**Background**

Panel builders fit groups of three cylindrical fuses ahead of motors and feeders. They need a three-pole fuse disconnector for 14x51 fuses that clips into an ordinary distribution board. An electrician isolates the circuit with it and changes the fuses, always with the load switched off.

**Goals**

- Carry 32 A at 500 V and 25 A at 690 V, 50 Hz, with a conditional fault current of 20 kA.
- Open all three poles together, with one hand and at most 80 N. Each open pole has at least 8 mm of air in its path.
- Change fuses without tools. A 12 mm test finger touches nothing live at any stage.
- Show which fuse has blown, with the device shut. At most 2 mA may pass a blown fuse.
- Take copper wires of 1 to 25 mm², tightened with drivers set to 2.5 N·m.
- Come off the rail with a screwdriver, at most 30 N for each catch.

**Constraints**

- Fuses to IEC 60269-2: caps 14.3 mm across, 51 mm over all, with 1 to 2.5 mm of end play in the seat. Each gives off up to 5 W, in a closed indoor board without a fan.
- Hat rail 35 x 7.5 mm to IEC 60715.
- Board covers to DIN 43880: the front passes a 46 mm cut-out, and the shoulders beside it stand at most 44 mm over the rail's face.
- At most 90 mm along the rail, 115 mm across it with any catch pulled out, and 80 mm over the rail's face when shut.
- At most 450 g with fuses.
- 50,000 units a year, at a middle price: cost counts, but not ahead of safe contacts.

---

## What the brief loads

Three things govern: 32 A through sliding contacts, 15 W of fuse heat in a closed box, and a 12 mm finger near 690 V. The mechanical loads are 80 N on the handle and 2.5 N·m on a terminal. For an M5 screw that torque gives about 2.5/(0.2 × 0.005) = 2,500 N of clamping force.

## Getting a 51 mm fuse through a 46 mm window

| Choice | Taken | Weighed | Why it loses |
|---|---|---|---|
| Fuse change | Carrier that tilts 60° | Fuse lying flat, lifted out | 51 mm does not pass a 46 mm cut-out |
| | | Pull-out block | Leaves a hole over 14 mm wide above live jaws; the finger is 12 mm |
| Housing | Three like poles, each split on its middle plane | One 81 mm block | Clips and carriers would have to go in from above, through the nose |
| Contact | Copper with a steel backing spring | Phosphor bronze alone | Conducts about a sixth as well, so the same section heats six times as much |
| Terminal | Rising cage | Screw tip on the wire | A 5 mm tip spreads a 6.6 mm bundle and misses a 1 mm wire |

Open, the fuse stands upright, its axis 13.5 mm from the pivot. Shut, it leans 30° above the horizontal, with its lower end below the shoulders. The shoulders are 43 mm over the rail's face.

The fuse's upper corner sweeps a radius of 29 mm. A smooth track of 30.3 mm radius guides it and is also its end stop. The fuse's seat lies 30.1 mm below the pivot, which leaves 1.7 mm of end play with the fuse on its pocket's axis, about 1.1 mm with the upper cap against the pocket's outer wall and about 2.3 mm at the inner wall. A seat 0.6 mm higher would leave only 0.5 mm at the outer wall.

The track comes within 0.4 mm of the front of a 45 mm nose, too thin for a wall. In the middle of each pole the nose therefore stands 0.8 mm proud, nearly flat across the track, which leaves 0.4 + 0.8 = 1.2 mm of wall. A round bow of 2.3 mm would leave more, but at 47.3 mm it would not pass the standard cut-out.

## Contacts that set the pole's width

Each contact is one piece of 0.8 mm copper: two jaws, a strap and a tail. The 12 mm strap carries 32/9.6 = 3.3 A/mm². The tail narrows to 9.2 mm inside the cage, where the wire lies against it and takes over the current.

A steel spring presses each jaw on the cap with about 15 N, still to be tested. It is 20.5 mm across; with 1.2 mm free on each side the room is 23 mm wide. Two 2 mm side walls make 27 mm a pole and 81 mm in all.

With friction of 0.3, a clip drags with 2 × 15 × 0.3 = 9 N. The clips lie 22.5 and 27.1 mm from the pivot, so three poles need 3 × 9 × 49.6 = 1,340 N·mm. At the handle's tip, 39 mm from the pivot, that is about 34 N for the clips alone. One 3 mm steel pin links the handles. A sprung finger on each carrier clicks past studs and holds it open or shut without a fuse.

## A terminal for 1 mm² and 25 mm²

The screw stands on a steel pad over the copper tail, and turning it lifts the cage. The opening under the tail goes from 7.5 to 0.2 mm, so a 1.1 mm wire is still gripped. The entry's throat is 7.2 × 7.7 mm: a 25 mm² bundle passes and the finger does not. A guard rides on the cage, and its apron shuts the entry below the raised floor, where a wire would miss the clamp.

## Seeing a blown fuse

Two bronze leaves touch the caps. Between them a board is to carry four resistors and an LED under a red lens, with a diode that spares the LED the reverse half-wave; these components are not drawn. A sound fuse short-circuits the lamp. With about 0.72 MΩ in series, a blown one passes 690 V/0.72 MΩ = 0.96 mA.

## Holding on the rail

A fixed hook takes one lip of the rail. A sprung latch reaches 2.9 mm past the edge of the 35.4 mm recess for the other. Pulled 3.8 mm, it parks itself, so the three latches can be freed one after another.

## Keeping 690 V inside

Four rivets close each pole. Spigots 8 mm long sheathe them: about 1 mm across the boss, 8 mm along the spigot and 1 mm over its tip give some 10 mm of surface path from the room to the brass. Tongues of the shell cross the seam near live metal. Vents in the ends, nose and one side let heat out, and shallow recesses form flues between the poles. The fuse's sand quenches a fault arc, so there is no arc chute.

## Materials and processes at 50,000 a year

| Pieces | Material | Process and what it asks |
|---|---|---|
| Shell, cover | PA6-GF30 V0 | Injection moulded, opening across the pole; 0.6° draft on the rooms |
| Carrier, its lid, cage guard | PA6-GF30 V0 | Injection moulded; slides draw the carrier's fuse pocket and lens seat |
| Lens | PC V0 | Injection moulded |
| Latch | Acetal | Injection moulded; arms strained about 1 % |
| Pole connector | PA6 V0 | Injection moulded; unfilled, for its snap legs |
| Contacts | Copper ETP, silvered | Stamped; bend radius one thickness |
| Backing springs | Stainless 301 | Stamped; radius four thicknesses |
| Leaves | Phosphor bronze, tinned | Stamped; radius two thicknesses |
| Cage | Steel DC01, zinc plated | Stamped, folded, tapped, case-hardened |
| Pad | Steel DC01, zinc plated | Blanked |
| Screw, link pin | 23MnB4, zinc plated | Screw cold headed and thread rolled; pin cut from wire and knurled; both hardened |
| Latch spring | Spring steel | Coiled |
| Board | FR4 | Etched and reflowed |

Bought: twelve brass tubular rivets, 3 × 0.3 × 25 mm, and the board's components. The user supplies the fuses.

## Order of assembly

1. Solder the leaves to the board, slide it into the carrier, weld on the lid and snap in the lens.
2. Put springs, pads, cages, guards and screws on the contacts.
3. Lay the terminals, the empty, open carrier and the sprung latch into the shell. A shut carrier's handle would not pass the nose's lip.
4. Close the cover and roll the rivets over.
5. Join three poles with six connectors and press in the link pin.

## Check against the brief

| Target | Verdict |
|---|---|
| 32 A, 25 A at 690 V, 20 kA, 15 W of fuse heat | To be tested |
| Handle at most 80 N | About 34 N for the clips alone; to be tested |
| 8 mm of air when open | Met: about 9 mm at the upper break alone |
| Fuse change without tools | Met: opened by the handle, with about 7 mm of the cap above the nose's cheeks to grip |
| Finger touches nothing live | **Missed in mid-swing**; shut and fully open to be tested |
| Blown fuse shown, at most 2 mA | 0.96 mA at 690 V worked out; the lamp's brightness is to be tested |
| Wires 1 to 25 mm² | Met for size with solid and stranded wire: 1.1 mm against a 0.2 mm gap, 6.6 mm through a 7.2 mm throat; fine-stranded 25 mm², up to 7.8 mm thick, must first be crimped below 7.2 mm, to be tried |
| 2.5 N·m | **Not shown**: the cage's floor is overstressed as drawn; to be changed, then tested |
| Catch at most 30 N | About 15 N worked out; to be tested |
| Fuse end play 1 to 2.5 mm | Met as drawn: about 1.1 mm at the pocket's outer wall, 2.3 mm at the inner; close to both limits, to be gauged on moulded parts |
| 35 mm rail | Met: 35.4 mm recess |
| 46 mm cut-out | Met in size: 45 + 0.8 = 45.8 mm; the fit and the 1.2 mm wall over the track are to be tested |
| Shoulders at most 44 mm | Met: 43 mm |
| 90 × 115 × 80 mm | Met: 81 × 101.3 × 70 mm, latches parked |
| 450 g | Met: 390 g |
| Middle price | Not costed |

Weak spots; the first three stay open, the last we accept:

- From about 27° of swing a finger can reach the upper cap, which at 30° is still less than 2 mm from its jaws. Fuses may be touched only with the carrier fully open.
- The cage's floor is highly stressed at full torque and relies on its hardening: (2,500 × 10/8)/(8 × 2²/6) = 590 MPa even with built-in ends, while plain DC01 yields at 280 MPa or less.
- The fuse pocket's wall thins to about 0.75 mm at the sleeve's upper end; whether it fills and holds is to be tested.
- Riveted poles cannot be repaired.

## Still to change

The model that follows has neither of these changes yet, and they hold up the release.

Each pole needs a shutter, worked by the carrier, that bars the finger from the upper cap except at the open stop. It adds a piece, whose room has to be found above the nose, where 80 − 70 = 10 mm of height is free; the cut-out allows none in front.

Each cage needs a thicker floor or a stronger, heat-treatable steel, sized for the screw's 2,500 N.

design.py (build123d, millimetres) builds the pieces and their assembly, and ends with product, the parts list, where each made piece names the folder of its shop programs. Its other words: bodies: what moves as one, the first standing still; joins: how the copies of a body hold; joints: a tree, each at 0 in the pose drawn; after: joints that move first; holds_by: the pair that keeps a setting, or hand, or load; stops: copies that meet at the end of a range; couples: gears, screws, belts and cables; followers: pushed along until they touch; springs: their two ends; order: each copy with the way it comes from, and how far; show: about six seconds of the product at work; stands: false if it is held, hung or bolted down; mounted: what a wall, door or bench holds; set: formed after fitting; comes_out: pulls right out; bends: pressed aside as the other moves; limbs: a latch, tab or flap that bends as part of its piece; yearly: how many are made in a year; spec: the ratings, loads, sizes and flows of such a product; tools: tool points with their payload. Part 1 of 2:

FILE: design.py
"""Three-pole DIN-rail fuse disconnector for 14x51 fuses: 32 A at 500 V, 25 A at 690 V."""
from functools import cache
from math import asin, cos, degrees, radians, sin, tan

from build123d import *


# A pole is drawn in (x, z) and its depths count from its middle plane. A span is (x0, x1, z0, z1).
SIDE = Plane.XZ
PITCH = 27
HALF = PITCH / 2
POLES = (-PITCH, 0, PITCH)
WALL, RIB, ROOM, DRAFT = 1.6, 1.2, 11.5, 0.6  # ROOM: depth inside a half
FIT, PLAY = 0.1, 0.25  # a side, on seated and on moving pieces

# The carrier is drawn open, about its pivot: u across the fuse, s along it.
PIVOT, SWING = (-4, 49.5), 60
SHUT = Pos(*PIVOT) * Rot(0, 0, -SWING)


def shut(u, s):
    """(x, z) of a point of the shut carrier."""
    return tuple((SHUT * Pos(u, s)).position)[:2]


def polar(r, angle):
    return r * cos(radians(angle)), r * sin(radians(angle))


# Fuse link 14x51 to IEC 60269-2, sold apart
FUSE_D, FUSE_L, CAP_L, CAP_R, TUBE_D = 14.3, 51, 12, 0.8, 13.7
FUSE_U, FUSE_S = 13.5, -30.1

# Foot for the hat rail 35 x 7.5 to IEC 60715
RAIL_Z, RAIL_X, RECESS = 5, 22.3, 35.4
HOOK = [(RAIL_X, 3.75), (RAIL_X - 1.2, 3.1), (20, 1.4), (20, 0)]
HUMP_X, HUMP_H, HUMP_R = 18.3, 0.3, 2.5
GUIDE, GUIDE_Y = (-43, RAIL_X - RECESS, 0, RAIL_Z + 1), 8

# Housing; at its cheeks the nose has the 45 of DIN 43880
END, SHOULDER, LEDGE = 46, 48, 55
NOSE_X, NOSE_W = -18.3, 45
SEAT_U, NOSE_S = -1.5, 31.5
KNEE_U = (NOSE_X + NOSE_W - shut(0, NOSE_S)[0]) / cos(radians(SWING))
OUTLINE = [(-14.3, LEDGE), (NOSE_X, LEDGE), (NOSE_X, SHOULDER), (-END, SHOULDER), (-END, 9), (-43.5, RAIL_Z),
           (RAIL_X, RAIL_Z), (RAIL_X, 0), (37.5, 0), (END, 10), (END, SHOULDER), (NOSE_X + NOSE_W, SHOULDER),
           shut(KNEE_U, NOSE_S), shut(SEAT_U, NOSE_S), shut(SEAT_U, 21.2), shut(-10.9, 15.5)]
CROWN, CORNER_R, EDGE_R = (-4.7, 61.9), 0.6, 0.3
OPENING_X, LIP_U, LIP_Y = -15.4, -3.3, 9.8
LIP = [(LIP_U, NOSE_S - WALL), (LIP_U, NOSE_S + 1.2), (1, NOSE_S), (1, NOSE_S - WALL)]
BULGE, BULGE_R, BULGE_Y, BULGE_Z = 0.8, 300, 7.5, (50, 59.5)  # the nose stands proud over the fuse's way; the large radius gives it draft
LIP_S, LIP_LEAD, TRACK_R, TRACK_Y = 31.8, 5.5, 30.3, 6.2  # the lip leads the fuse's end onto a smooth track, which is also its stop
BAND, BAND_DEPTH, LAND_R = (-50, 50, 15.4, 41.7), 0.4, 4.2
FLUE = [(47, 15.6), (41.7, 17.2), (38.5, 20.5), (38.5, 37), (41.7, 40.2), (47, 41.5)]
FLUE_DEPTH, FLUE_WALL = 1.8, (36.5, 45, 12.5, 42.8)
VENT_W, VENT_R = 1.5, 0.55
VENT_SINK, VENT_Y = 0.6, 9.3  # in front of the terminal the slits are blind; they open through the side
END_VENTS = [(39.5, 28, 8.3), (40.5, 31.5, 3.3), (41.5, 35, 3.3), (42.5, 38.5, 3.3)]  # from x, at z, from depth
NOSE_VENTS = [(21.7, 59.7, 3.3), (21.5, 63.2, 3.3)]
SIDE_VENT_X, SIDE_VENTS = -11, [(25, 22), (29, 18), (33, 12)]  # at z, length
BAFFLE, BAFFLE_T = (SIDE_VENT_X - 1, SIDE_VENT_X + 3, 23, 31), 1  # behind the vents' ends, keeps 7 of air between the lower jaw and the outside
FLUTE_W, FLUTE_PITCH, FLUTE_DEPTH = 1.6, 3.2, 0.25
SEAL, SEAL_D, SEAL_GROOVE, SEAL_SINK = (-8.4, 6.8), 1.8, (-4, 0, -0.7, 0.7), 0.8  # a wire through nose and carrier seals it shut
RIVET_X, RIVET_Z = 30.5, 44.2
RIVETS = [(RIVET_X, RIVET_Z), (-RIVET_X, RIVET_Z), (29.5, 12.8), (-RIVET_X, 9.5)]
RIVET_D, RIVET_WALL, RIVET_HEAD, RIVET_ROLL, RIVET_Y, COUNTERBORE_R = 3, 0.3, 4.5, 0.1, 11, 2.8
RIVET_HOLE, BOSS_R, SPIGOT_R, SPIGOT_H = 3.5, 3.6, 2.6, 8  # the spigots put 10 of creepage between live metal and rivets
SLOTS = [(end * 32.7, 36.7, 90) for end in (1, -1)] + [(0, 11.6, 0)]  # for the pole connectors: x, z, angle
SLOT_PLACES = [Pos(x, z) * Rot(0, 0, angle) for x, z, angle in SLOTS]
SLOT_L, SLOT_W, SLOT_MOUTH, SLOT_SINK = 6, 2, (8.4, 3), 1
SLOT_DEPTH, SLOT_WALL = 5, 1
CONNECTOR_LEG, CONNECTOR_WEB, CONNECTOR_LIP, BARB, BARB_L, BARB_LAND, BARB_LEAD = 0.9, 1.2, 0.7, 0.5, 1.5, 0.2, 0.3

# Contacts and their backing springs
COPPER_T, COPPER_R, STRAP_W = 0.8, 0.8, 12
JAW_W, JAW_REACH, JAW_NIP, JAW_LEAN = 8, 15, 0.2, 4
CREST, FLARE_L, FLARE, BEVEL_AT, STRAP_RUN, STRAP_TOE = 1.2, 2.2, 30, -2.2, 1.8, 1.3
UPPER_S, LOWER_S = 18, -23.5
SPRING_T, SPRING_R, SPRING_W, SPRING_Y, SPRING_AT, SPRING_TOE = 0.7, 2.8, 7, 10.5, -2.2, (0.6, 2)

# Terminal for 1 to 25 mm2
SCREW_X, WELL_D, WELL_Z, RIM_D, RIM_Z = 39, 10, 46.5, 7.2, 43.6
FRAME = [(END - 0.3, 7.3, 10, 27.7), (END + 1.5, 6.8, 12, 26.8)]  # at x: half width, foot, foot of the arch
ARCH, ARCH_BOW, SILL_RISE = 2.3, 0.45, 0.3
ENTRY_Y, ENTRY_Z, ENTRY_H, MOUTH_Z = 3.6, 15.5, 7.7, 19.6
MOUTH = [(END - 1.8, 6.8, 4), (END + 1.6, 12, 11.4)]  # at x: width, height
# Screw, cage, guard, tail and pad inside the housing
SCREW_D, SCREW_PITCH, SCREW_L, HEAD_D, HEAD_H, DOME = 5, 0.8, 15, 8, 3, 1
RUN_OUT = 1.5 * SCREW_PITCH
DRIVE_W, CROSS_L, CROSS_DEPTH, SLIT_DEPTH, CONE_D = 1.1, 5.4, 2.4, 1.6, 4
CAGE_T, CAGE_R, CAGE_L, CAGE_W, CAGE_H, FLAP_GAP = 2, 1, 8, 10, 9.8, 0.04
SERRATION, SERRATION_PITCH, SERRATION_DEPTH = (0.6, 6), 2.2, 0.2
TAIL_Z, TAIL_W, TAIL_X = ENTRY_Z + ENTRY_H - 0.2, 9.2, (34.8, 42.5)  # the wire meets the tail before the entry's roof
PAD_T, PAD_L = 1.2, 8.2
SCREW_Z = TAIL_Z + COPPER_T + PAD_T + SCREW_L
CAGE_LIFT = TAIL_Z - ENTRY_Z - 0.2  # until its round corners meet the tail, with 2 of thread to spare
GUARD_T, GUARD_GAP, APRON_H, APRON_BEVEL = 1, 6, 6.6, 0.6
APRON_SLOT = [(42.7, ENTRY_Z + 1), (42.7, 8.6), (43.5, 8.6), (44.3, 9.5), (44.3, ENTRY_Z + 1)]

# Ribs round the terminals and contacts
STOP_X, PARTITION, SCREEN = 19.2, (33.5, 34.7), (43.3, 44.4)
POCKET_Z, COLLAR_Z = ENTRY_Z - CAGE_T - GUARD_T - FIT, (SCREW_Z - 2, SCREW_Z - 2 * FIT)
END_RIBS = [(*PARTITION, 12, 33),  # stops the wire
            (SCREEN[0], END, 7, 47),  # screens the terminal
            (31, END, POCKET_Z - RIB, POCKET_Z),  # stops the open cage
            (34, END, *COLLAR_Z), (33.9, PARTITION[1], COLLAR_Z[0], 47),  # take the screwdriver's push
            (29.5, 34.2, 40.4, 47), (31, END, WELL_Z - RIB, 47), (31, 36.2, RIM_Z, 47), (41.8, END, RIM_Z, 47)]  # trap the screw's head
LAPS = [(*SCREEN, ENTRY_Z + ENTRY_H, 45.4), (-SCREEN[1], -SCREEN[0], ENTRY_Z + ENTRY_H, 45.4), (-27, NOSE_X + WALL, 45.1, 46.3)]
RIBS = [(STOP_X, STOP_X + RIB, 6, 29.5),  # stops the open carrier
        (STOP_X, 34, TAIL_Z - FIT - RIB, TAIL_Z - FIT),  # carries the upper strap
        (-33, -12.3, 6, 10.3),  # houses the latch spring
        (-RIVET_X, *LAPS[2][1:3], 47),  # root of the lap over the lower clip
        (28, PARTITION[1], 10.5, 15.5), (-PARTITION[1], -RIVET_X, 6, 14), (NOSE_X + NOSE_W - WALL, 30, 43.5, 47)]  # tie the bosses
CLIP_RIBS = [(19.7, 25, 22.2, 27), (24, 30.6, 22.2, 23.4), (30.1, 31.3, 13.1, 23), (29.5, 31.3, 13.1, 14.3),  # in (u, s): upper clip's seat
             (-4.3, 0.5, -19.3, -18.1), (-4.3, -3.1, -28.2, -18.1), (-4.3, -2.5, -28.2, -27.2), (-8, -4, -27.5, -24)]  # lower clip's seat
TOE_SLOTS = [(28.3, 29.5, 22, 24), (-2.5, -1.3, -20, -17.8)]
CAGE_GUIDES = [(34, 37, 12, 39), (41.7, 45, 12, 41)]  # take the screw's torque at the cage's corners

# Carrier
BODY_Y, HANDLE_Y, FOOT_Y = 8.5, 13.2, 6
TRUNNION_D, TRUNNION_BORE = 8, 4.8
BACK_U, SEAM_U, BOX_U, BOX_S = -10.5, -1.3, 6.3, 27.5
LID_T, LID_S, LID_KEY = 1.2, 4.6, (2.7, 4.6, 6.5, 25.8)  # only this side of the indicator's box is a piece of its own, welded on
WINDOW, WINDOW_W = (0.8, 20.4), 2
HANDLE = [(-10.9, 16), (-10.9, 18.3), (-9.6, 18.3), (-8.9, 24.2), (-9.8, 24.9), (-7.1, 40.4), (SEAT_U, 31), (SEAT_U, 21.6)]
TIP_R = 1
GRIP_U, GRIP_Y = -5.4, 11  # finger recess under the handle
PIN, PIN_D, PIN_L, PIN_END, PIN_MOUTH = (-5.3, 23.3), 3, 72, 12.7, 3.5
PIN_TIGHT, PIN_LAND, PIN_CHAMFER = 0.03, 4, 0.3  # one knurl, in the handle where it enters, keeps the pin in
# Fuse pocket and indicator chamber
SLEEVE_S, SLEEVE_R, POCKET_D, FRONT_U = (-17.5, 13), 19.7, 14.6, 22.4
BODY = [(-9, -7.3), (-10, -2), (BACK_U, 5), (BACK_U, 17), (-3, 21.5), (-2, BOX_S), (4.8, BOX_S), (BOX_U, 26),
        (BOX_U, SLEEVE_S[0]), (1.3, SLEEVE_S[0]), (1.3, -3), (-2.7, -2.2)]
FOOT = [(1.3, -17), (1.3, -26.5), (4.8, -31.6), (21, -31.6), (STOP_X - PIVOT[0], -29.1), (STOP_X - PIVOT[0], -24.5), (FRONT_U, -23.5),
        (FRONT_U, 15.5), (22.1, 17), (20.5, 17), (20.5, 12), (19.5, 12), (19.5, FUSE_S), (7.2, FUSE_S), (7.2, -26), (2.8, -25), (2.8, -17)]
BRACE, LENS_WALL = (18.8, FRONT_U, -25.5, -12), 4.5
CORING = [(-8, -4.6), (-9, 4.2), (BACK_U + LENS_WALL, 4.2), (BACK_U + LENS_WALL, 14.7), (-8.5, 14.7), (-8.5, 16.5),
          (SEAM_U - RIB, 20), (SEAM_U - RIB, 0)]
CHAMBER = [(SEAM_U, 0), (SEAM_U, 26), (4.8, 26), (4.8, 21.5), (7, 21.5), (7, 14.8), (4.8, 14.8), (4.8, 2.5), (7, 2.5), (7, -2.5), (4.8, -2.5),
           (4.8, -18), (2.8, -18), (2.8, -15.5), (3.75, -14), (2.8, -12.5), (2.8, 0)]  # the ridge backs the long leaf
# Tapered detent finger of the carrier and its two studs in each half
FINGER_ROOT, FINGER_T, FINGER_FILLET = (1.3, -16), (1.2, 0.8), 0.5
KNOB_R, KNOB_AT, KNOB_ANGLE, KNOB_Y, STUD_R, STUD_AT, STUD_LEAD = 1, 10.9, 235, 11, 1.2, 12.5, 7

# Blown-fuse indicator
LENS_S, LENS, LENS_H, LENS_R = 12, (13.4, 4), 1, 0.8
# Light pipe, board and leaves
LENS_SLOT, CLAW_T, CLAW, CLAW_L = (11.8, 2.7), 1, 0.4, 1.2
PIPE_W, PIPE_L, PIPE_SLOT = (7.6, 4.4), SEAM_U - BACK_U, 5.6
BOARD, BOARD_T, BOARD_U = (5, 25.8, -6.7, BODY_Y - LID_T - 2 * FIT), 1, 1.3
LEAF_BEND, LEAF_W, LEAF_U, LEAF_SLOT, LEAF_HOLE, LEAF_NIP = 2, 4, 4.35, (3.2, 1), 1.3, 0.3  # LEAF_BEND: radius in thicknesses
LEAF_RAMP, LEAF_TOE = 4, (0.9, 1.4)
SHORT_LEAF, LONG_LEAF = (23.5, 17, 0.15, 3), (7.2, -22.5, 0.25, 1.1)  # s at the board and at the cap, thickness, width of the pin; 8 of air parts the two

# Rail latch
LATCH_X, LATCH_Y, LATCH_Z = (-50, -13.5), 6.4, (2, 4.8)
KEEL_Y, KEEL_Z, LATCH_HEAD = 4.5, 0.3, (5.5, 6)
CATCH = [(-13, KEEL_Z), (-10.2, 3.2), (-10.2, 3.7), (-11.4, 3.7), (-13.2, 4.7)]  # lead-in, tip, land, and a wedge for the rail's lip
LATCH_TRAVEL, LUG, PEG, EYE, EYE_X = 4, (2.5, 7, 4), (1.5, 2, 1.8), (2, 6.4), -47.2
# Two sprung arms click behind teeth in the groove and park the pulled latch; a push on its head frees it
WAIST, ARM_Y, PARK = (-41.7, -24.3, 2.5), (3.5, 5.5), 3.8
ARM_BARB = [(-29, ARM_Y[1]), (-27.4, LATCH_Y), (-27.1, LATCH_Y), (-26.35, ARM_Y[1])]
TOOTH = [(-0.5, 7), (0.6, 5.7), (0.9, 5.7), (3.2, 7)]  # from the parked barb's edge
COIL_D, COIL_WIRE, COIL_L, COIL_FREE, COIL_Z = 4, 0.45, 10, 13, 6.9
COIL_X = LATCH_X[1] - LUG[0] - COIL_L


def span(x0, x1, z0, z1, mode=Mode.ADD):
    """A rectangle by its edges, in the open sketch."""
    with Locations(((x0 + x1) / 2, (z0 + z1) / 2)):
        Rectangle(abs(x1 - x0), abs(z1 - z0), mode=mode)


def outline(points, mode=Mode.ADD):
    """A polygon, in the open sketch."""
    turn = sum(a[0] * b[1] - a[1] * b[0] for a, b in zip(points, points[1:] + points[:1]))
    Polygon(*(points if turn > 0 else points[::-1]), align=None, mode=mode)


def extrude_drafted(part, amount, mode=Mode.ADD, angle=DRAFT):
    """Extrudes the last sketch, narrowing as it goes."""
    plane = part.pending_face_planes[0]
    pull = Plane(plane.origin, z_dir=plane.z_dir * amount)
    prisms = extrude(amount=amount, mode=Mode.PRIVATE).solids()
    add([p.draft([f for f in p.faces() if abs(f.normal_at().dot(pull.z_dir)) < 0.5], pull, angle) for p in prisms], mode=mode)


def both_ends(spans):
    return [(end * x0, end * x1, z0, z1) for x0, x1, z0, z1 in spans for end in (1, -1)]


def mirrored(half):
    return [(-a, b) for a, b in half[::-1]] + half


def bent(path, thickness, radius):
    """Section of a strip bent along a middle line."""
    with BuildSketch() as section:
        with BuildLine():
            FilletPolyline(*path, radius=radius + thickness / 2)
        trace(line_width=thickness)
    return section.sketch


def housing_profile():
    with BuildSketch() as profile:
        with BuildLine():
            Polyline(*OUTLINE)
            ThreePointArc(OUTLINE[-1], CROWN, OUTLINE[0])
        make_face()
    return profile.sketch


def vent(x, z, depth):
    """A slit round a corner of the housing."""
    with BuildPart() as blade:
        with BuildSketch(SIDE.offset(HALF + 1)):
            span(x, x + (9 if x > 0 else -9), z - VENT_W / 2, z + VENT_W / 2)
        extrude_drafted(blade, depth - HALF - 1)
        fillet(blade.faces().sort_by(Axis.Y)[-1].edges().filter_by(Axis.X), VENT_R)
    return blade.part


def side_vent(x, z, depth):
    """The slit's round end in the side wall."""
    with BuildPart() as blade:
        with BuildSketch(SIDE.offset(HALF + 1)) as slit:
            span(x, x + (9 if x > 0 else -9), z - VENT_W / 2, z + VENT_W / 2)
            fillet(slit.vertices(), VENT_R)
        extrude_drafted(blade, depth - HALF - 1)
    return blade.part


@cache
def housing_rooms():
    """The hollows of a half that open on the middle plane."""
    with BuildPart() as rooms:
        with BuildSketch(SIDE):
            add(housing_profile())
            offset(amount=-WALL, kind=Kind.INTERSECTION)
            for rib in RIBS + both_ends(END_RIBS):
                span(*rib, Mode.SUBTRACT)
            with Locations(SHUT):
                for rib in CLIP_RIBS:
                    span(*rib, Mode.SUBTRACT)
            span(COIL_X, LATCH_X[1], RAIL_Z + WALL, COIL_Z + COIL_D / 2 + 2 * FIT)
        extrude_drafted(rooms, ROOM)
        with BuildSketch(SIDE), Locations(*RIVETS):  # rivet bosses
            Circle(BOSS_R)
        extrude_drafted(rooms, HALF, Mode.SUBTRACT, -DRAFT)
        inside = SIDE.offset(ROOM)
        for spans, depth in (([FLUE_WALL], HALF - FLUE_DEPTH - WALL), (CAGE_GUIDES, CAGE_W / 2 + CAGE_T + GUARD_T + PLAY)):
            with BuildSketch(inside):
                for each in both_ends(spans):
                    span(*each)
            extrude_drafted(rooms, depth - ROOM, Mode.SUBTRACT)
        with BuildSketch(inside), Locations(PIVOT):  # the finger clicks past one stud when shut, the other when open, and bears on its flank
            with Locations(polar(STUD_AT, KNOB_ANGLE - SWING + STUD_LEAD), polar(STUD_AT, KNOB_ANGLE - STUD_LEAD)):
                Circle(STUD_R)
        extrude(amount=BODY_Y + 2 * PLAY - ROOM, mode=Mode.SUBTRACT)
        with BuildSketch(inside), Locations(*SLOT_PLACES):  # connector slots in their sleeves
            Rectangle(SLOT_L + 2 * SLOT_WALL, SLOT_W + 2 * SLOT_WALL)
        extrude_drafted(rooms, HALF - SLOT_DEPTH - ROOM, Mode.SUBTRACT)
        with BuildSketch(SIDE.offset(HALF - SLOT_DEPTH)), Locations(*SLOT_PLACES):
            Rectangle(SLOT_L + FIT, SLOT_W + FIT)
        extrude_drafted(rooms, SLOT_DEPTH - SLOT_SINK)
        with BuildSketch(SIDE):  # opening for the carrier
            outline([(OPENING_X, 52), shut(6, NOSE_S - WALL), shut(-14, NOSE_S - WALL), (OPENING_X, 70)])
        extrude_drafted(rooms, BODY_Y + PLAY)
        with BuildSketch(SIDE), Locations(SHUT):  # track for the fuse's end
            Circle(TRACK_R)
            span(LIP_U, FRONT_U, 0, NOSE_S, Mode.INTERSECT)
            outline([(0, 0), (LIP_U - 1, LIP_S), (LIP_U, LIP_S), (LIP_U + LIP_LEAD, NOSE_S - WALL)])
        extrude_drafted(rooms, TRACK_Y)
        with BuildSketch(SIDE):  # wire entries, and the slots of the guards' aprons
            span(APRON_SLOT[0][0], END + 2, ENTRY_Z, ENTRY_Z + ENTRY_H)
            outline(APRON_SLOT)
            mirror(about=Plane.YZ)
        extrude_drafted(rooms, ENTRY_Y)
        for spans, depth in (
                (both_ends([(32, 35, TAIL_Z - FIT, TAIL_Z + COPPER_T + FIT)]), STRAP_W / 2 + FIT),  # seats of the straps
                ([(-END, GUIDE[1] + 1, LATCH_Z[0] - PLAY, RAIL_Z)], LATCH_Y + PLAY),  # latch groove
                ([(-END, GUIDE[1] + 1, -1, 3)], KEEL_Y + PLAY),
                ([(COIL_X, LATCH_X[1], 4, 8)], COIL_D / 2 + PLAY),  # spring, and the way of the latch's lug
                ([(COIL_X + COIL_L - LATCH_TRAVEL, LATCH_X[1], 4, 8)], LUG[1] / 2 + PLAY)):
            with BuildSketch(SIDE):
                for each in spans:
                    span(*each)
            extrude_drafted(rooms, depth)
        with BuildSketch(), Locations((ARM_BARB[2][0] - PARK, 0)):  # parks the latch
            outline([(x, -y) for x, y in TOOTH])
        extrude(amount=RAIL_Z + 1, mode=Mode.SUBTRACT)
        with BuildSketch(SIDE), Locations(SHUT):
            for slot in TOE_SLOTS:
                span(*slot)
        extrude_drafted(rooms, STRAP_W / 2 + FIT)
        for end in (1, -1):
            for d, z0, z1 in ((WELL_D, WELL_Z, SHOULDER + 1), (RIM_D, RIM_Z - 1, SHOULDER), (SCREW_D + 2 * PLAY, TAIL_Z, RIM_Z)):  # screw well
                with Locations((end * SCREW_X, 0, (z0 + z1) / 2)):
                    Cylinder(d / 2, z1 - z0)
            for x, *size in MOUTH:  # flared mouth
                with BuildSketch(Plane.YZ.offset(end * x)), Locations((0, MOUTH_Z)):
                    Rectangle(*size)
            loft()
    return rooms.part


@cache
def housing_half():
    """What cover and shell share."""
    with BuildPart() as half:
        with BuildSketch(SIDE) as profile:
            add(housing_profile())
            outline(HOOK + [(RAIL_X + 1, 0), (RAIL_X + 1, HOOK[0][1])])
            with Locations((HUMP_X, RAIL_Z - HUMP_H + HUMP_R)):  # steadies the rail's lip in the hook
                Circle(HUMP_R)
            fillet([v for v in profile.vertices() if abs(v.X) > RAIL_X + 2 or v.Y > RAIL_Z + 1], CORNER_R)
        extrude_drafted(half, HALF)
        fillet(half.faces().sort_by(Axis.Y)[0].edges(), EDGE_R)
        front = NOSE_X + NOSE_W
        with BuildSketch(SIDE):  # bulge, blended into the shoulder
            x, z = front + BULGE, SHOULDER - 2 * FIT
            with BuildLine():
                blend = RadiusArc((x + CORNER_R, z), (x, z + CORNER_R), CORNER_R)
                rise = Line(blend @ 1, (x, BULGE_Z[0]))
                bow = TangentArc(rise @ 1, (front - EDGE_R, BULGE_Z[1]), tangent=(0, 1))
                Polyline(bow @ 1, (front - EDGE_R, z), blend @ 0)
            make_face()
        revolve(axis=Axis((x - BULGE_R, 0, 0), (0, 0, -1)), revolution_arc=degrees(asin(BULGE_Y / BULGE_R)))
        with BuildSketch(SIDE), Locations(SHUT):  # lip under the handle
            outline(LIP)
        extrude_drafted(half, LIP_Y)
        with BuildSketch(SIDE):  # latch guide
            span(*GUIDE)
        extrude_drafted(half, GUIDE_Y)
        for end in (1, -1):  # frames of the wire entries
            for x, y, foot, top in FRAME:
                with BuildSketch(Plane.YZ.offset(end * x)):
                    with BuildLine():
                        Polyline((-y, top), (-y, foot + SILL_RISE), (0, foot), (0, top + ARCH))
                        SagittaArc((-y, top), (0, top + ARCH), ARCH_BOW)
                    make_face()
            loft()
        add(housing_rooms(), mode=Mode.SUBTRACT)
        outside = SIDE.offset(HALF)
        with BuildSketch(outside):  # air gap between poles
            span(*BAND)
            with Locations(*RIVETS):
                Circle(LAND_R, mode=Mode.SUBTRACT)
        extrude(amount=-BAND_DEPTH, mode=Mode.SUBTRACT)
        with BuildSketch(outside):
            outline(FLUE)
            mirror(about=Plane.YZ)
        extrude_drafted(half, -FLUE_DEPTH, Mode.SUBTRACT, angle=3)
        with BuildSketch(outside), Locations(*SLOT_PLACES):
            SlotOverall(*SLOT_MOUTH)
        extrude(amount=-SLOT_SINK, mode=Mode.SUBTRACT)
        with BuildSketch(outside), Locations(*RIVETS):
            Circle(COUNTERBORE_R)
        extrude_drafted(half, RIVET_Y - HALF, Mode.SUBTRACT, angle=2)
        with BuildSketch(outside), Locations(SHUT):  # bearing and sealing hole
            Circle(TRUNNION_D / 2 + PLAY / 2)
            with Locations(SEAL):
                Circle(SEAL_D / 2)
        extrude(amount=ROOM - HALF, mode=Mode.SUBTRACT)
        with BuildSketch(outside), Locations(SHUT * Pos(*SEAL)):
            span(*SEAL_GROOVE)
        extrude(amount=-SEAL_SINK, mode=Mode.SUBTRACT)
        for x, z, depth in NOSE_VENTS:
            add([side_vent(x, z, ROOM), vent(x + VENT_R, z, depth)], mode=Mode.SUBTRACT)
        for end in (1, -1):
            add([side_vent(end * x, z, VENT_Y) for x, z, _ in END_VENTS], mode=Mode.SUBTRACT)
            add([vent(end * (END - VENT_SINK - FIT), z, depth) for _, z, depth in END_VENTS], mode=Mode.SUBTRACT)
    return half.part


def rivet_holes():
    with BuildPart() as holes:
        with BuildSketch(SIDE.offset(RIVET_Y)), Locations(*RIVETS):
            Circle(RIVET_HOLE / 2)
        extrude_drafted(holes, -RIVET_Y - SPIGOT_H)
    return holes.part


def laps(play, depth):
    """Tongues of the shell that cross the seam where live metal lies near it; with play, their room in the cover."""
    with BuildPart() as tongues:
        with BuildSketch(SIDE):
            for x0, x1, z0, z1 in LAPS:
                span(x0 - play, x1 + play, z0 - play, z1 + play)
        extrude_drafted(tongues, depth)
    return tongues.part


def make_cover():
    with BuildPart() as cover:
        add(housing_half())
        with BuildSketch(SIDE.offset(HALF)):
            for z, length in SIDE_VENTS:
                with Locations((SIDE_VENT_X + length / 2, z)):
                    SlotOverall(length, VENT_W)
        extrude(amount=ROOM - HALF, mode=Mode.SUBTRACT)
        with BuildSketch(SIDE.offset(ROOM)):
            span(*BAFFLE)
        extrude_drafted(cover, -BAFFLE_T)
        with BuildSketch(Plane.XY.offset(SHOULDER - FIT - FLUTE_DEPTH)), Locations((SCREW_X, 0), (-SCREW_X, 0)):
            with GridLocations(FLUTE_PITCH, 0, 3, 1):
                span(-FLUTE_W / 2, FLUTE_W / 2, -HALF, 0)
            Circle(WELL_D / 2 + 1, mode=Mode.SUBTRACT)
        extrude(amount=1, mode=Mode.SUBTRACT)
        with BuildSketch(SIDE), Locations(*RIVETS):
            Circle(SPIGOT_R + FIT)
        extrude_drafted(cover, SPIGOT_H + PLAY, Mode.SUBTRACT)
        add([rivet_holes(), laps(2 * FIT, SPIGOT_H + PLAY)], mode=Mode.SUBTRACT)
    return cover.part


def make_shell():
    with BuildPart() as shell:
        add(housing_half())
        with BuildSketch(SIDE), Locations(*RIVETS):
            Circle(SPIGOT_R)
        extrude_drafted(shell, -SPIGOT_H)
        add(rivet_holes(), mode=Mode.SUBTRACT)
        add(laps(0, -SPIGOT_H))
        mirror(about=SIDE, mode=Mode.REPLACE)
    return shell.part


def fuse_pocket(top):
    """The bore for the fuse and the finger recess under the handle, up to s = top."""
    with BuildPart() as pocket:
        with BuildSketch(Plane.XY.offset(FUSE_S)), Locations((FUSE_U, 0)):
            Circle(POCKET_D / 2)
        extrude_drafted(pocket, top - FUSE_S, angle=-DRAFT)
        with BuildSketch(Plane.XY.offset(BOX_S)):
            span(GRIP_U, FUSE_U, -GRIP_Y, GRIP_Y)
        extrude_drafted(pocket, top - BOX_S, angle=-DRAFT)
    return pocket.part


def indicator_chamber():
    """Open to the far side, with a rebate for its lid."""
    with BuildPart() as chamber:
        with BuildSketch(SIDE.offset(-BODY_Y)):
            outline(CHAMBER)
            Circle(TRUNNION_D / 2, mode=Mode.SUBTRACT)
            groove = (BOARD_U - BOARD_T - 2 * FIT, BOARD_U + 2 * FIT)
            for s in ((0, BOARD[0] + 1), (BOARD[1] - 1, BOX_S)):
                span(SEAM_U, groove[1] + 0.9, *s, Mode.SUBTRACT)
            span(*groove, BOARD[0] - 2 * FIT, BOARD[1] + 2 * FIT)
        extrude_drafted(chamber, BODY_Y - BOARD[2] + FIT)
        with BuildSketch(SIDE.offset(-BODY_Y)):
            span(SEAM_U, BOX_U, LID_S, BOX_S)
        extrude(amount=LID_T)
    return chamber.part


def coring():
    """Hollows the carrier's back from the near side; a wall parts it from the live chamber."""
    with BuildPart() as hollow:
        with BuildSketch(SIDE.offset(BODY_Y)):
            outline(CORING)
            Circle(TRUNNION_D / 2 + FIT, mode=Mode.SUBTRACT)
        extrude_drafted(hollow, WALL - 2 * BODY_Y)
    return hollow.part


LENS_PLANE = Plane((BACK_U, 0, LENS_S), x_dir=(0, 1, 0), z_dir=(-1, 0, 0))


def lens_seat():
    with BuildPart() as seat:
        for length, depth in ((LENS_SLOT[0], LENS_WALL + 1), (PIPE_SLOT, PIPE_L + 0.5)):
            with BuildSketch(LENS_PLANE):
                Rectangle(length, LENS_SLOT[1])
            extrude_drafted(seat, -depth)
    return seat.part


def make_carrier():
    root, knob = Vector(FINGER_ROOT), Vector(polar(KNOB_AT, KNOB_ANGLE))
    along = (knob - root).normalized()
    thick, thin = (along.rotate(Axis.Z, 90) * t / 2 for t in FINGER_T)
    with BuildPart() as carrier:
        with BuildSketch(SIDE) as body:
            outline(BODY)
            outline([(p.X, p.Y) for p in (root - along - thick, knob - thin, knob + thin, root - along + thick)])  # detent finger
            fillet(body.vertices().sort_by_distance(root)[:2], FINGER_FILLET)
            span(*BRACE)  # ties the stop lug to the sleeve
            with Locations((SEAL[0] - 2, SEAL[1])):  # groove for the sealing wire
                SlotCenterToCenter(4, SEAL_D + 0.5, mode=Mode.SUBTRACT)
        extrude_drafted(carrier, BODY_Y)
        with BuildSketch(SIDE), Locations(knob):  # the finger's knob reaches out to the studs
            Circle(KNOB_R + BODY_Y * tan(radians(DRAFT)))
        extrude_drafted(carrier, KNOB_Y)
        with BuildSketch(SIDE):
            outline(FOOT)
        extrude_drafted(carrier, FOOT_Y)
        with BuildSketch(SIDE) as handle:
            outline(HANDLE)
            fillet(handle.vertices().sort_by(Axis.Y)[-1], TIP_R)
            fillet(handle.vertices().sort_by(Axis.X)[:3], EDGE_R)
        extrude_drafted(carrier, HANDLE_Y)
        with BuildSketch(SIDE):  # trunnion
            Circle(TRUNNION_D / 2 + ROOM * tan(radians(DRAFT)))
        extrude_drafted(carrier, HANDLE_Y)
        with BuildSketch(SIDE.offset(HANDLE_Y)):
            Circle(TRUNNION_BORE / 2)
        extrude_drafted(carrier, 1 - HANDLE_Y, Mode.SUBTRACT)
        with BuildSketch(SIDE), Locations(PIN):  # the link pin's knurl bites into this land
            Circle((PIN_D - PIN_TIGHT) / 2)
        extrude(amount=PIN_LAND, mode=Mode.SUBTRACT)
        with BuildSketch(SIDE.offset(HANDLE_Y)), Locations(PIN):
            Circle(PIN_MOUTH / 2)
        extrude_drafted(carrier, PIN_LAND - HANDLE_Y, Mode.SUBTRACT)
        with BuildSketch(Plane.XY.offset(SLEEVE_S[0])):  # sleeve: screens the upper jaws as it opens
            span(BOX_U - 1, FUSE_U, -BODY_Y, BODY_Y)
            with Locations((FUSE_U, 0)):
                Circle(BODY_Y)
            split(bisect_by=SIDE)
        extrude(amount=SLEEVE_S[1] - SLEEVE_S[0])
        with BuildSketch(SIDE.offset(BODY_Y)):  # the way of the jaw
            span(FUSE_U, FRONT_U + 1, 2, SLEEVE_S[1] + 1)
            Circle(SLEEVE_R, mode=Mode.SUBTRACT)
        extrude(amount=FOOT_Y - BODY_Y, mode=Mode.SUBTRACT)
        mirror(about=SIDE)
        for room in (fuse_pocket(FUSE_L), indicator_chamber(), coring(), lens_seat()):
            add(room, mode=Mode.SUBTRACT)
    return carrier.part


def make_lid():
    with BuildPart() as lid:
        with BuildSketch(SIDE.offset(-BODY_Y)):
            outline(BODY)
            span(SEAM_U + FIT, BOX_U - FIT, LID_S + FIT, BOX_S - FIT, Mode.INTERSECT)
            with Locations(WINDOW):  # holds the board's tab
                Rectangle(WINDOW_W, WINDOW_W, mode=Mode.SUBTRACT)
        extrude(amount=LID_T)
        with BuildSketch(SIDE.offset(LID_T - BODY_Y)):  # locates it in the chamber
            span(*LID_KEY)
        extrude(amount=LID_T / 2)
    return lid.part


def make_lens():
    with BuildPart() as lens:
        with BuildSketch():
            SlotOverall(*LENS)
        extrude(amount=LENS_H)
        fillet(lens.edges().group_by(Axis.Z)[-1], LENS_R)
        with BuildSketch(SIDE):  # light pipe, and two claws that snap behind the carrier's wall
            leg, grip = LENS_SLOT[0] / 2 - FIT, -LENS_WALL - PLAY
            outline([(leg, 0), (leg, grip), (leg + CLAW, grip), (leg + CLAW, grip - BARB_LAND), (leg - FIT, grip - CLAW_L),
                     (leg - CLAW_T, grip - CLAW_L), (leg - CLAW_T, 0)])
            mirror(about=Plane.YZ)
            outline(mirrored([(PIPE_W[1] / 2, -PIPE_L), (PIPE_W[0] / 2, 0)]))
        extrude(amount=LENS_SLOT[1] / 2 - 2 * FIT, both=True)
    return lens.part


def make_board():
    with BuildPart() as board:
        with BuildSketch():
            span(*BOARD)
            with Locations((WINDOW[1], BOARD[3])):  # tab for the lid's window
                Rectangle(WINDOW_W - 4 * FIT, WINDOW_W)
            with Locations((SHORT_LEAF[0], 0)):
                SlotOverall(*LEAF_SLOT, rotation=90, mode=Mode.SUBTRACT)
            with Locations((LONG_LEAF[0], 0)):
                Circle(LEAF_HOLE / 2, mode=Mode.SUBTRACT)
        extrude(amount=BOARD_T)
    return board.part


def leaf_path(root, tip, thickness):
    touch = FUSE_U - FUSE_D / 2 + LEAF_NIP - thickness / 2
    return [(BOARD_U - BOARD_T - 1, root), (LEAF_U, root), (LEAF_U, tip + LEAF_RAMP), (touch, tip), (touch - LEAF_TOE[0], tip - LEAF_TOE[1])]


def make_leaf(root, tip, thickness, pin_w):
    with BuildPart() as leaf:
        with BuildSketch(SIDE):
            add(bent(leaf_path(root, tip, thickness), thickness, LEAF_BEND * thickness))
        extrude(amount=LEAF_W / 2, both=True)
        with BuildSketch(Plane.XY.offset(root)):  # solder pin
            for side in (1, -1):
                span(-3, BOARD_U, side * pin_w / 2, side * LEAF_W)
        extrude(amount=1, both=True, mode=Mode.SUBTRACT)
    return leaf.part


def make_short_leaf():
    return make_leaf(*SHORT_LEAF)


def make_long_leaf():
    return make_leaf(*LONG_LEAF)


def clip_plane(end):
    """The section through the upper (1) or lower (-1) clip: origin on the fuse's axis, y toward the jaws' tips."""
    x, z = shut(FUSE_U, UPPER_S if end > 0 else LOWER_S)
    along = polar(end, 90 - SWING)
    return Plane((x, 0, z), x_dir=(0, 1, 0), z_dir=(along[0], 0, along[1]))


def jaw_y(height):
    """The jaws lean in past the cap's middle, so they draw it home."""
    return FUSE_D / 2 - JAW_NIP + COPPER_T / 2 - height * tan(radians(JAW_LEAN))


JAW_ROOT = -JAW_REACH - COPPER_T / 2
JAW_PATH = mirrored([(jaw_y(JAW_ROOT), JAW_ROOT), (jaw_y(CREST), CREST),
                     (jaw_y(CREST) + polar(FLARE_L, FLARE)[1], CREST + polar(FLARE_L, FLARE)[0])])
SPRING_TIP = jaw_y(SPRING_AT) + (COPPER_T + SPRING_T) / 2 - JAW_NIP
SPRING_PATH = mirrored([(SPRING_Y, JAW_ROOT - (COPPER_T + SPRING_T) / 2), (SPRING_TIP, SPRING_AT),
                        (SPRING_TIP + SPRING_TOE[0], SPRING_AT + SPRING_TOE[1])])


def strap_path(end):
    """From the toe, which holds the clip down as the fuse leaves it, to the tip of the tail."""
    u, s = FUSE_U - end * JAW_ROOT, UPPER_S if end > 0 else LOWER_S
    knee, z = shut(u, s - JAW_W / 2 - STRAP_RUN), TAIL_Z + COPPER_T / 2
    return [shut(u, s + JAW_W / 2 + STRAP_TOE), knee, (knee[0], z), (end * TAIL_X[1], z)]


def make_contact(end):
    edge = (UPPER_S if end > 0 else LOWER_S) - JAW_W / 2
    with BuildPart() as contact:
        with BuildSketch(clip_plane(end)):
            add(bent(JAW_PATH, COPPER_T, COPPER_R))
        extrude(amount=JAW_W / 2, both=True)
        with BuildSketch(SIDE), Locations(SHUT * Pos(FUSE_U - end * BEVEL_AT, edge)):  # clear of a fuse that is dropped in
            outline([(0, 0), (-end * 9, 9 * tan(radians(90 - SWING))), (-end * 9, -1), (0, -1)])
        extrude(amount=HALF, both=True, mode=Mode.SUBTRACT)
        with BuildSketch(SIDE):
            add(bent(strap_path(end), COPPER_T, COPPER_R))
        extrude(amount=STRAP_W / 2, both=True)
        with BuildSketch(Plane.XY.offset(TAIL_Z)):  # the tail enters the cage
            for side in (1, -1):
                span(end * TAIL_X[0], end * END, side * TAIL_W / 2, side * STRAP_W)
        extrude(amount=2, both=True, mode=Mode.SUBTRACT)
    return contact.part


def make_upper_contact():
    return make_contact(1)


def make_lower_contact():
    return make_contact(-1)


def make_backing_spring():
    with BuildPart() as spring:
        with BuildSketch():
            add(bent(SPRING_PATH, SPRING_T, SPRING_R))
        extrude(amount=SPRING_W / 2, both=True)
    return spring.part


CAGE_Y, CAGE_TOP = (CAGE_W + CAGE_T) / 2, CAGE_H + 2 * CAGE_T + FLAP_GAP
CAGE_PATH = [(CAGE_W / 2 - CAGE_R, CAGE_H + CAGE_T / 2), (-CAGE_Y, CAGE_H + CAGE_T / 2), (-CAGE_Y, -CAGE_T / 2),
             (CAGE_Y, -CAGE_T / 2), (CAGE_Y, CAGE_TOP - CAGE_T / 2), (CAGE_R - CAGE_W / 2, CAGE_TOP - CAGE_T / 2)]


def make_cage():
    with BuildPart() as cage:
        with BuildSketch(Plane.YZ):
            add(bent(CAGE_PATH, CAGE_T, CAGE_R))
        extrude(amount=CAGE_L / 2, both=True)
        with BuildSketch(Plane.XY.offset(CAGE_H)):  # M5 through the doubled top
            Circle(SCREW_D / 2)
        extrude(amount=CAGE_TOP, mode=Mode.SUBTRACT)
        with BuildSketch(), GridLocations(SERRATION_PITCH, 0, 3, 1):  # serrations bite the wire
            Rectangle(*SERRATION)
        extrude(amount=-SERRATION_DEPTH, mode=Mode.SUBTRACT)
    return cage.part


def make_guard():
    """A jacket that rides on the cage; its apron shuts the entry below the cage's floor."""
    y, front = CAGE_W / 2 + CAGE_T, CAGE_L / 2
    with BuildPart() as guard:
        with BuildSketch(Plane.YZ.offset(front)):
            span(-y - GUARD_T, y + GUARD_T, -CAGE_T - GUARD_T, CAGE_TOP + GUARD_T)
            span(-y, y, -CAGE_T, CAGE_TOP, Mode.SUBTRACT)
            span(-GUARD_GAP / 2, GUARD_GAP / 2, 0, 2 * CAGE_TOP, Mode.SUBTRACT)
        extrude_drafted(guard, -CAGE_L)
        with BuildSketch(SIDE) as apron:
            span(front, front + GUARD_T, -APRON_H, 0)
            chamfer(apron.vertices().group_by(Axis.Y)[0].sort_by(Axis.X)[-1], APRON_BEVEL)
        extrude(amount=ENTRY_Y - PLAY, both=True)
    return guard.part


def make_pad():
    with BuildPart() as pad:
        with BuildSketch():
            RectangleRounded(PAD_L, TAIL_W, PAD_T / 2)
        extrude(amount=PAD_T)
    return pad.part


def make_screw():
    top = HEAD_H + DOME
    with BuildPart() as screw:
        with BuildSketch(SIDE):
            with BuildLine():
                Polyline((CONE_D / 2, top), (DRIVE_W / 2, top - CROSS_DEPTH), (0, top - CROSS_DEPTH), (0, -SCREW_L),
                         (SCREW_D / 2, -SCREW_L), (SCREW_D / 2, 0), (HEAD_D / 2, 0), (HEAD_D / 2, HEAD_H))
                SagittaArc((CONE_D / 2, top), (HEAD_D / 2, HEAD_H), 0.1)
            make_face()
        revolve(axis=Axis.Z)
        with BuildSketch(Plane.XY.offset(top)):
            Rectangle(CROSS_L, DRIVE_W)
            Rectangle(DRIVE_W, CROSS_L)
        extrude(amount=-CROSS_DEPTH, mode=Mode.SUBTRACT)
        with Locations((0, 0, top)):
            Box(2 * HEAD_D, DRIVE_W, 2 * SLIT_DEPTH, mode=Mode.SUBTRACT)
    return screw.part


def make_latch():
    (x0, x1), (z0, z1) = LATCH_X, LATCH_Z
    with BuildPart() as latch:
        with BuildSketch(Plane.XY.offset(z0)):
            span(x0, x1, -LATCH_Y, LATCH_Y)
        extrude(amount=z1 - z0)
        with BuildSketch(SIDE):  # keel and catch; the rail's lip rides up the ramp
            outline([(x0 + 0.5, z0), (x0 + 0.6, KEEL_Z), *CATCH, (x0 + 0.5, CATCH[-1][1])])
        extrude(amount=KEEL_Y, both=True)
        with BuildSketch(SIDE):  # head
            outline([(x0, z1), (x0 + 0.3, z1 + 0.5), (x0 + LATCH_HEAD[0] - 1, LATCH_HEAD[1]), (x0 + LATCH_HEAD[0], z1)])
        extrude(amount=LATCH_Y - 0.4, both=True)
        with BuildSketch(Plane.XY.offset(z1)):  # the spring bears on this lug
            span(x1 - LUG[0], x1, -LUG[1] / 2, LUG[1] / 2)
        extrude_drafted(latch, LUG[2])
        with Locations((x1 - LUG[0] + FIT - PEG[0] / 2, 0, 0)):  # a peg keeps the spring on it, over a window for the mould
            Box(*PEG[:2], 2 * COIL_Z, mode=Mode.SUBTRACT)
            with Locations((0, 0, COIL_Z)):
                Box(*PEG)
        with BuildSketch():
            span(*WAIST, LATCH_Y)
            mirror(about=Plane.XZ)
        extrude(amount=z1, mode=Mode.SUBTRACT)
        with BuildSketch(Plane.XY.offset(z0)):  # parking arms
            outline([(WAIST[0], ARM_Y[0]), (WAIST[0], ARM_Y[1]), *ARM_BARB, (ARM_BARB[-1][0], ARM_Y[0])])
            mirror(about=Plane.XZ)
        extrude(amount=z1 - z0)
        with BuildSketch(Plane.XY.offset(KEEL_Z)):  # cored from below
            span(x0 + LATCH_HEAD[0], x1 - WALL, RIB - WAIST[2], WAIST[2] - RIB)
            span(WAIST[1] + WALL, x1 - WALL, WALL - KEEL_Y, KEEL_Y - WALL)
        extrude_drafted(latch, z1 - KEEL_Z - WALL, Mode.SUBTRACT, angle=2)
        with BuildSketch(), Locations((EYE_X, 0)):  # eye for a screwdriver
            Rectangle(*EYE)
        extrude_drafted(latch, LATCH_HEAD[1] + 1, Mode.SUBTRACT, angle=1)
    return latch.part


def make_latch_spring():
    with BuildPart() as spring:
        with BuildSketch():
            Circle(COIL_D / 2)
            Circle(COIL_D / 2 - COIL_WIRE, mode=Mode.SUBTRACT)
        extrude(amount=COIL_L)
    return spring.part


def make_connector():
    leg, lip, grip = SLOT_L / 2 - FIT / 2, SLOT_SINK - FIT, SLOT_DEPTH + FIT
    with BuildPart() as connector:
        with BuildSketch():
            outline([(0, 0), (leg + CONNECTOR_LIP, 0), (leg + CONNECTOR_LIP, lip), (leg, lip), (leg, grip), (leg + BARB, grip),
                     (leg + BARB, grip + BARB_LAND), (leg - BARB_LEAD, grip + BARB_L), (leg - CONNECTOR_LEG, grip + BARB_L),
                     (leg - CONNECTOR_LEG, CONNECTOR_WEB / 2), (0, CONNECTOR_WEB / 2)])
            mirror(about=Plane.YZ)
            mirror(about=Plane.XZ)
        extrude(amount=SLOT_W / 2 - FIT / 2, both=True)
    return connector.part


def make_link_pin():
    with BuildPart() as pin:
        Cylinder(PIN_D / 2, PIN_L, align=(Align.CENTER, Align.CENTER, Align.MIN))
        chamfer(pin.edges().filter_by(GeomType.CIRCLE), PIN_CHAMFER)
    return pin.part


def make_rivet():
    with BuildPart() as rivet:
        with BuildSketch(SIDE):
            bore, rim = RIVET_D / 2 - RIVET_WALL, RIVET_Y + RIVET_WALL
            with BuildLine():
                Polyline((RIVET_HEAD / 2, rim), (RIVET_HEAD / 2, RIVET_Y), (RIVET_D / 2, RIVET_Y), (RIVET_D / 2, 0), (bore, 0), (bore, rim))
                SagittaArc((bore, rim), (RIVET_HEAD / 2, rim), RIVET_ROLL)
            make_face()
            mirror(about=Plane.XZ)
        revolve(axis=Axis.Z)
    return rivet.part


def make_fuse():
    with BuildPart() as fuse:
        with Locations((0, 0, CAP_L / 2), (0, 0, FUSE_L - CAP_L / 2)):
            Cylinder(FUSE_D / 2, CAP_L)
        rims = fuse.edges().filter_by(GeomType.CIRCLE).sort_by(Axis.Z)
        fillet([rims[0], rims[-1]], CAP_R)
        with Locations((0, 0, FUSE_L / 2)):
            Cylinder(TUBE_D / 2, FUSE_L - CAP_L)
    return fuse.part

ENDS = [(end, y) for y in POLES for end in (1, -1)]

if __name__ == "__main__":
    shell, cover, carrier, lens, board = make_shell(), make_cover(), make_carrier(), make_lens(), make_board()
    short_leaf, long_leaf, upper, lower = make_short_leaf(), make_long_leaf(), make_upper_contact(), make_lower_contact()
    backing, cage, pad, screw, fuse = make_backing_spring(), make_cage(), make_pad(), make_screw(), make_fuse()
    latch, coil, connector, rivet, guard, lid = make_latch(), make_latch_spring(), make_connector(), make_rivet(), make_guard(), make_lid()
    poles = [Pos(0, y, 0) for y in POLES]
    pivots = [Pos(PIVOT[0], y, PIVOT[1]) * Rot(0, SWING, 0) for y in POLES]
    cages = [Pos(end * SCREW_X, y, ENTRY_Z) * Rot(0, 0, 90 - 90 * end) for end, y in ENDS]
    assembly = Compound(children=[
        *[at * shell for at in poles],  # Shell
        *[at * cover for at in poles],  # Cover
        *[at * Pos(x, 0, z) * Rot(90, 0, 0) * rivet for at in poles for x, z in RIVETS],  # Rivet
        *[Pos(x, y, z) * Rot(0, angle, 0) * connector for y in (-HALF, HALF) for x, z, angle in SLOTS],  # Pole connector
        *[at * upper for at in poles],  # Upper contact
        *[at * lower for at in poles],  # Lower contact
        *[Pos(0, y, 0) * clip_plane(end).location * backing for end, y in ENDS],  # Backing spring
        *[at * cage for at in cages],  # Terminal cage
        *[at * guard for at in cages],  # Cage guard
        *[Pos(end * SCREW_X, y, TAIL_Z + COPPER_T) * pad for end, y in ENDS],  # Pressure pad
        *[Pos(end * SCREW_X, y, SCREW_Z) * screw for end, y in ENDS],  # Terminal screw
        *[at * carrier for at in pivots],  # Carrier
        *[at * lid for at in pivots],  # Indicator lid
        *[at * LENS_PLANE.location * lens for at in pivots],  # Lens
        *[at * Pos(BOARD_U, 0, 0) * Rot(0, -90, 0) * board for at in pivots],  # Indicator board
        *[at * short_leaf for at in pivots],  # Short leaf
        *[at * long_leaf for at in pivots],  # Long leaf
        *[at * Pos(FUSE_U, 0, FUSE_S) * fuse for at in pivots],  # Fuse
        pivots[-1] * Pos(PIN[0], PIN_END, PIN[1]) * Rot(90, 0, 0) * make_link_pin(),  # Link pin-1
        *[at * latch for at in poles],  # Rail latch
        *[at * Pos(COIL_X, 0, COIL_Z) * Rot(0, 90, 0) * coil for at in poles],  # Latch spring
    ])


def made(folder, material, finish, **more):
    return {"folder": folder, "material": material, "finish": finish, **more}


def put(copies, way, travel):
    return {"put": copies, "from": way, "travel": travel}


def on_carrier(u, y, s):
    x, z = shut(u, s)
    return [x, y, z]


def across(sign):
    """The way of +u or -u on the shut carrier."""
    return [sign * cos(radians(SWING)), 0, -sign * sin(radians(SWING))]


ALONG = [sin(radians(SWING)), 0, cos(radians(SWING))]
NEAR, FAR, UP = [0, -1, 0], [0, 1, 0], [0, 0, 1]
NUMBERED, TERMINALS = list(enumerate(POLES, 1)), list(enumerate(ENDS, 1))
ARMS = [("far", 1, "Shell"), ("near", -1, "Cover")]
SCREW_TURN = 360 * CAGE_LIFT / SCREW_PITCH


def terminal_steps(contact, k, end):
    return {"group": f"terminal {k}", "steps": [
        {"put": [contact]}, put([f"Backing spring-{k}"], ALONG, 15), put([f"Pressure pad-{k}"], UP, 10),
        put([f"Terminal cage-{k}"], [end, 0, 0], 20), put([f"Cage guard-{k}"], [end, 0, 0], 20), put([f"Terminal screw-{k}"], UP, 20)]}


def pole_steps(n):
    return [
        terminal_steps(f"Upper contact-{n}", 2 * n - 1, 1), terminal_steps(f"Lower contact-{n}", 2 * n, -1),
        {"group": f"indicator {n}", "steps": [{"put": [f"Indicator board-{n}"]}, put([f"Short leaf-{n}", f"Long leaf-{n}"], across(1), 10)]},
        {"group": f"works {n}", "steps": [
            {"put": [f"Carrier-{n}"]}, put([f"@indicator {n}"], FAR, 30), put([f"Indicator lid-{n}"], FAR, 10), put([f"Lens-{n}"], across(-1), 20),
            put([f"Fuse-{n}"], ALONG, 75), put([f"@terminal {2 * n - 1}"], across(1), 30), put([f"@terminal {2 * n}"], [-1, 0, 0], 30)]},
        {"group": f"catch {n}", "steps": [{"put": [f"Rail latch-{n}"]}, put([f"Latch spring-{n}"], [-1, 0, 0], 40)]},
        {"group": f"pole {n}", "steps": [
            {"put": [f"Shell-{n}"]}, put([f"@works {n}"], NEAR, 40), put([f"@catch {n}"], NEAR, 20),
            put([f"Cover-{n}"], NEAR, 30), put([f"Rivet-{4 * n - k}" for k in range(4)], FAR, 30)]}]


product = {
    "name": "Three-pole fuse disconnector 14x51",
    "yearly": 50000,
    "pieces": {
        "Shell": made("shell", "PA6-GF30 V0", "#d4d5d3 plastic"),
        "Cover": made("cover", "PA6-GF30 V0", "#d4d5d3 plastic"),
        "Carrier": made("carrier", "PA6-GF30 V0", "#7c8286 plastic"),
        "Indicator lid": made("lid", "PA6-GF30 V0", "#7c8286 plastic"),
        "Cage guard": made("guard", "PA6-GF30 V0", "black plastic"),
        "Lens": made("lens", "PC V0", "#f01808 clear plastic"),
        "Rail latch": made("latch", "acetal (POM)", "#d5301c plastic"),
        "Pole connector": made("connector", "PA6 V0", "#d4d5d3 plastic"),
        "Upper contact": made("upper_contact", "copper ETP", "silver", flexible=True),
        "Lower contact": made("lower_contact", "copper ETP", "silver", flexible=True),
        "Backing spring": made("backing_spring", "stainless spring steel 301", "stainless steel", flexible=True),
        "Terminal cage": made("cage", "steel DC01", "zinc steel", threads=[
            {"male": False, "d": SCREW_D, "pitch": SCREW_PITCH, "from": [0, 0, CAGE_TOP], "to": [0, 0, CAGE_H]}]),
        "Terminal screw": made("screw", "bolt steel 23MnB4", "zinc steel", threads=[
            {"male": True, "d": SCREW_D, "pitch": SCREW_PITCH, "from": [0, 0, -SCREW_L], "to": [0, 0, -RUN_OUT]}]),
        "Pressure pad": made("pad", "steel DC01", "zinc steel"),
        "Indicator board": made("board", "FR4", "green plastic"),
        "Short leaf": made("short_leaf", "phosphor bronze", "tin", flexible=True),
        "Long leaf": made("long_leaf", "phosphor bronze", "tin", flexible=True),
        "Link pin": made("link_pin", "bolt steel 23MnB4", "zinc steel"),
        "Latch spring": made("latch_spring", "spring steel", "steel"),
        "Rivet": {"bought": "tubular rivet B 3 x 0.3 x 25, DIN 7340, brass", "material": "brass C260", "finish": "brass", "grams": 0.6, "set": True},
        "Fuse": {"bought": "cylindrical fuse link 14x51 gG 32 A 500 V", "material": "ceramic", "finish": "white plastic", "grams": 20.5},
    },
    "bodies": {
        "housing": ["Shell-1"],
        "carriers": ["Link pin-1"] + [f"{piece}-{n}" for n, _ in NUMBERED
                                      for piece in ("Carrier", "Indicator lid", "Lens", "Indicator board", "Short leaf", "Long leaf")],
        **{f"fuse {n}": [f"Fuse-{n}"] for n, _ in NUMBERED},
        **{f"latch {n}": [f"Rail latch-{n}"] for n, _ in NUMBERED},
        **{f"screw {k}": [f"Terminal screw-{k}"] for k, _ in TERMINALS},
        **{f"cage {k}": [f"Terminal cage-{k}", f"Cage guard-{k}"] for k, _ in TERMINALS},
    },
    "joints": [
        {"name": "handle", "type": "hinge", "on": "housing", "moves": "carriers", "at": on_carrier(0, 0, 0), "axis": NEAR,
         "range": [0, SWING], "holds_by": ["Carrier-1", "Shell-1"]},
        *[{"name": f"fuse {n}", "type": "slide", "on": "carriers", "moves": f"fuse {n}", "at": on_carrier(FUSE_U, y, 0),
           "axis": ALONG, "range": [0, BOX_S - FUSE_S], "after": {"handle": SWING}, "comes_out": True,
           "holds_by": [f"Short leaf-{n}", f"Fuse-{n}"]} for n, y in NUMBERED],
        *[{"name": f"latch {n}", "type": "slide", "on": "housing", "moves": f"latch {n}", "at": [COIL_X, y, sum(LATCH_Z) / 2],
           "axis": [-1, 0, 0], "range": [0, LATCH_TRAVEL]} for n, y in NUMBERED],
        *[{"name": f"screw {k}", "type": "hinge", "on": "housing", "moves": f"screw {k}", "at": [end * SCREW_X, y, SCREW_Z],
           "axis": [0, 0, -1], "range": [0, SCREW_TURN]} for k, (end, y) in TERMINALS],
        *[{"name": f"cage {k}", "type": "slide", "on": "housing", "moves": f"cage {k}", "at": [end * SCREW_X, y, ENTRY_Z],
           "axis": UP, "range": [0, CAGE_LIFT]} for k, (end, y) in TERMINALS],
    ],
    "stops": [
        *[{"joint": "handle", "at": at, "between": ["Carrier-1", "Shell-1"]} for at in (0, SWING)],
        *[{"joint": f"fuse {n}", "at": 0, "between": [f"Fuse-{n}", f"Carrier-{n}"]} for n, _ in NUMBERED],
        *[{"joint": f"latch {n}", "at": at, "between": [f"Rail latch-{n}", f"Shell-{n}"]} for n, _ in NUMBERED for at in (0, LATCH_TRAVEL)],
        *[{"joint": f"cage {k}", "at": 0, "between": [f"Cage guard-{k}", f"Shell-{(k + 1) // 2}"]} for k, _ in TERMINALS],
        *[{"joint": f"cage {k}", "at": CAGE_LIFT, "between": [f"Terminal cage-{k}", f"{'Upper' if end > 0 else 'Lower'} contact-{(k + 1) // 2}"]}
          for k, (end, _) in TERMINALS],
    ],
    "couples": [{"follows": f"cage {k}", "drive": f"screw {k}", "ratio": SCREW_PITCH / 360, "between": [f"Terminal cage-{k}", f"Terminal screw-{k}"]}
                for k, _ in TERMINALS],
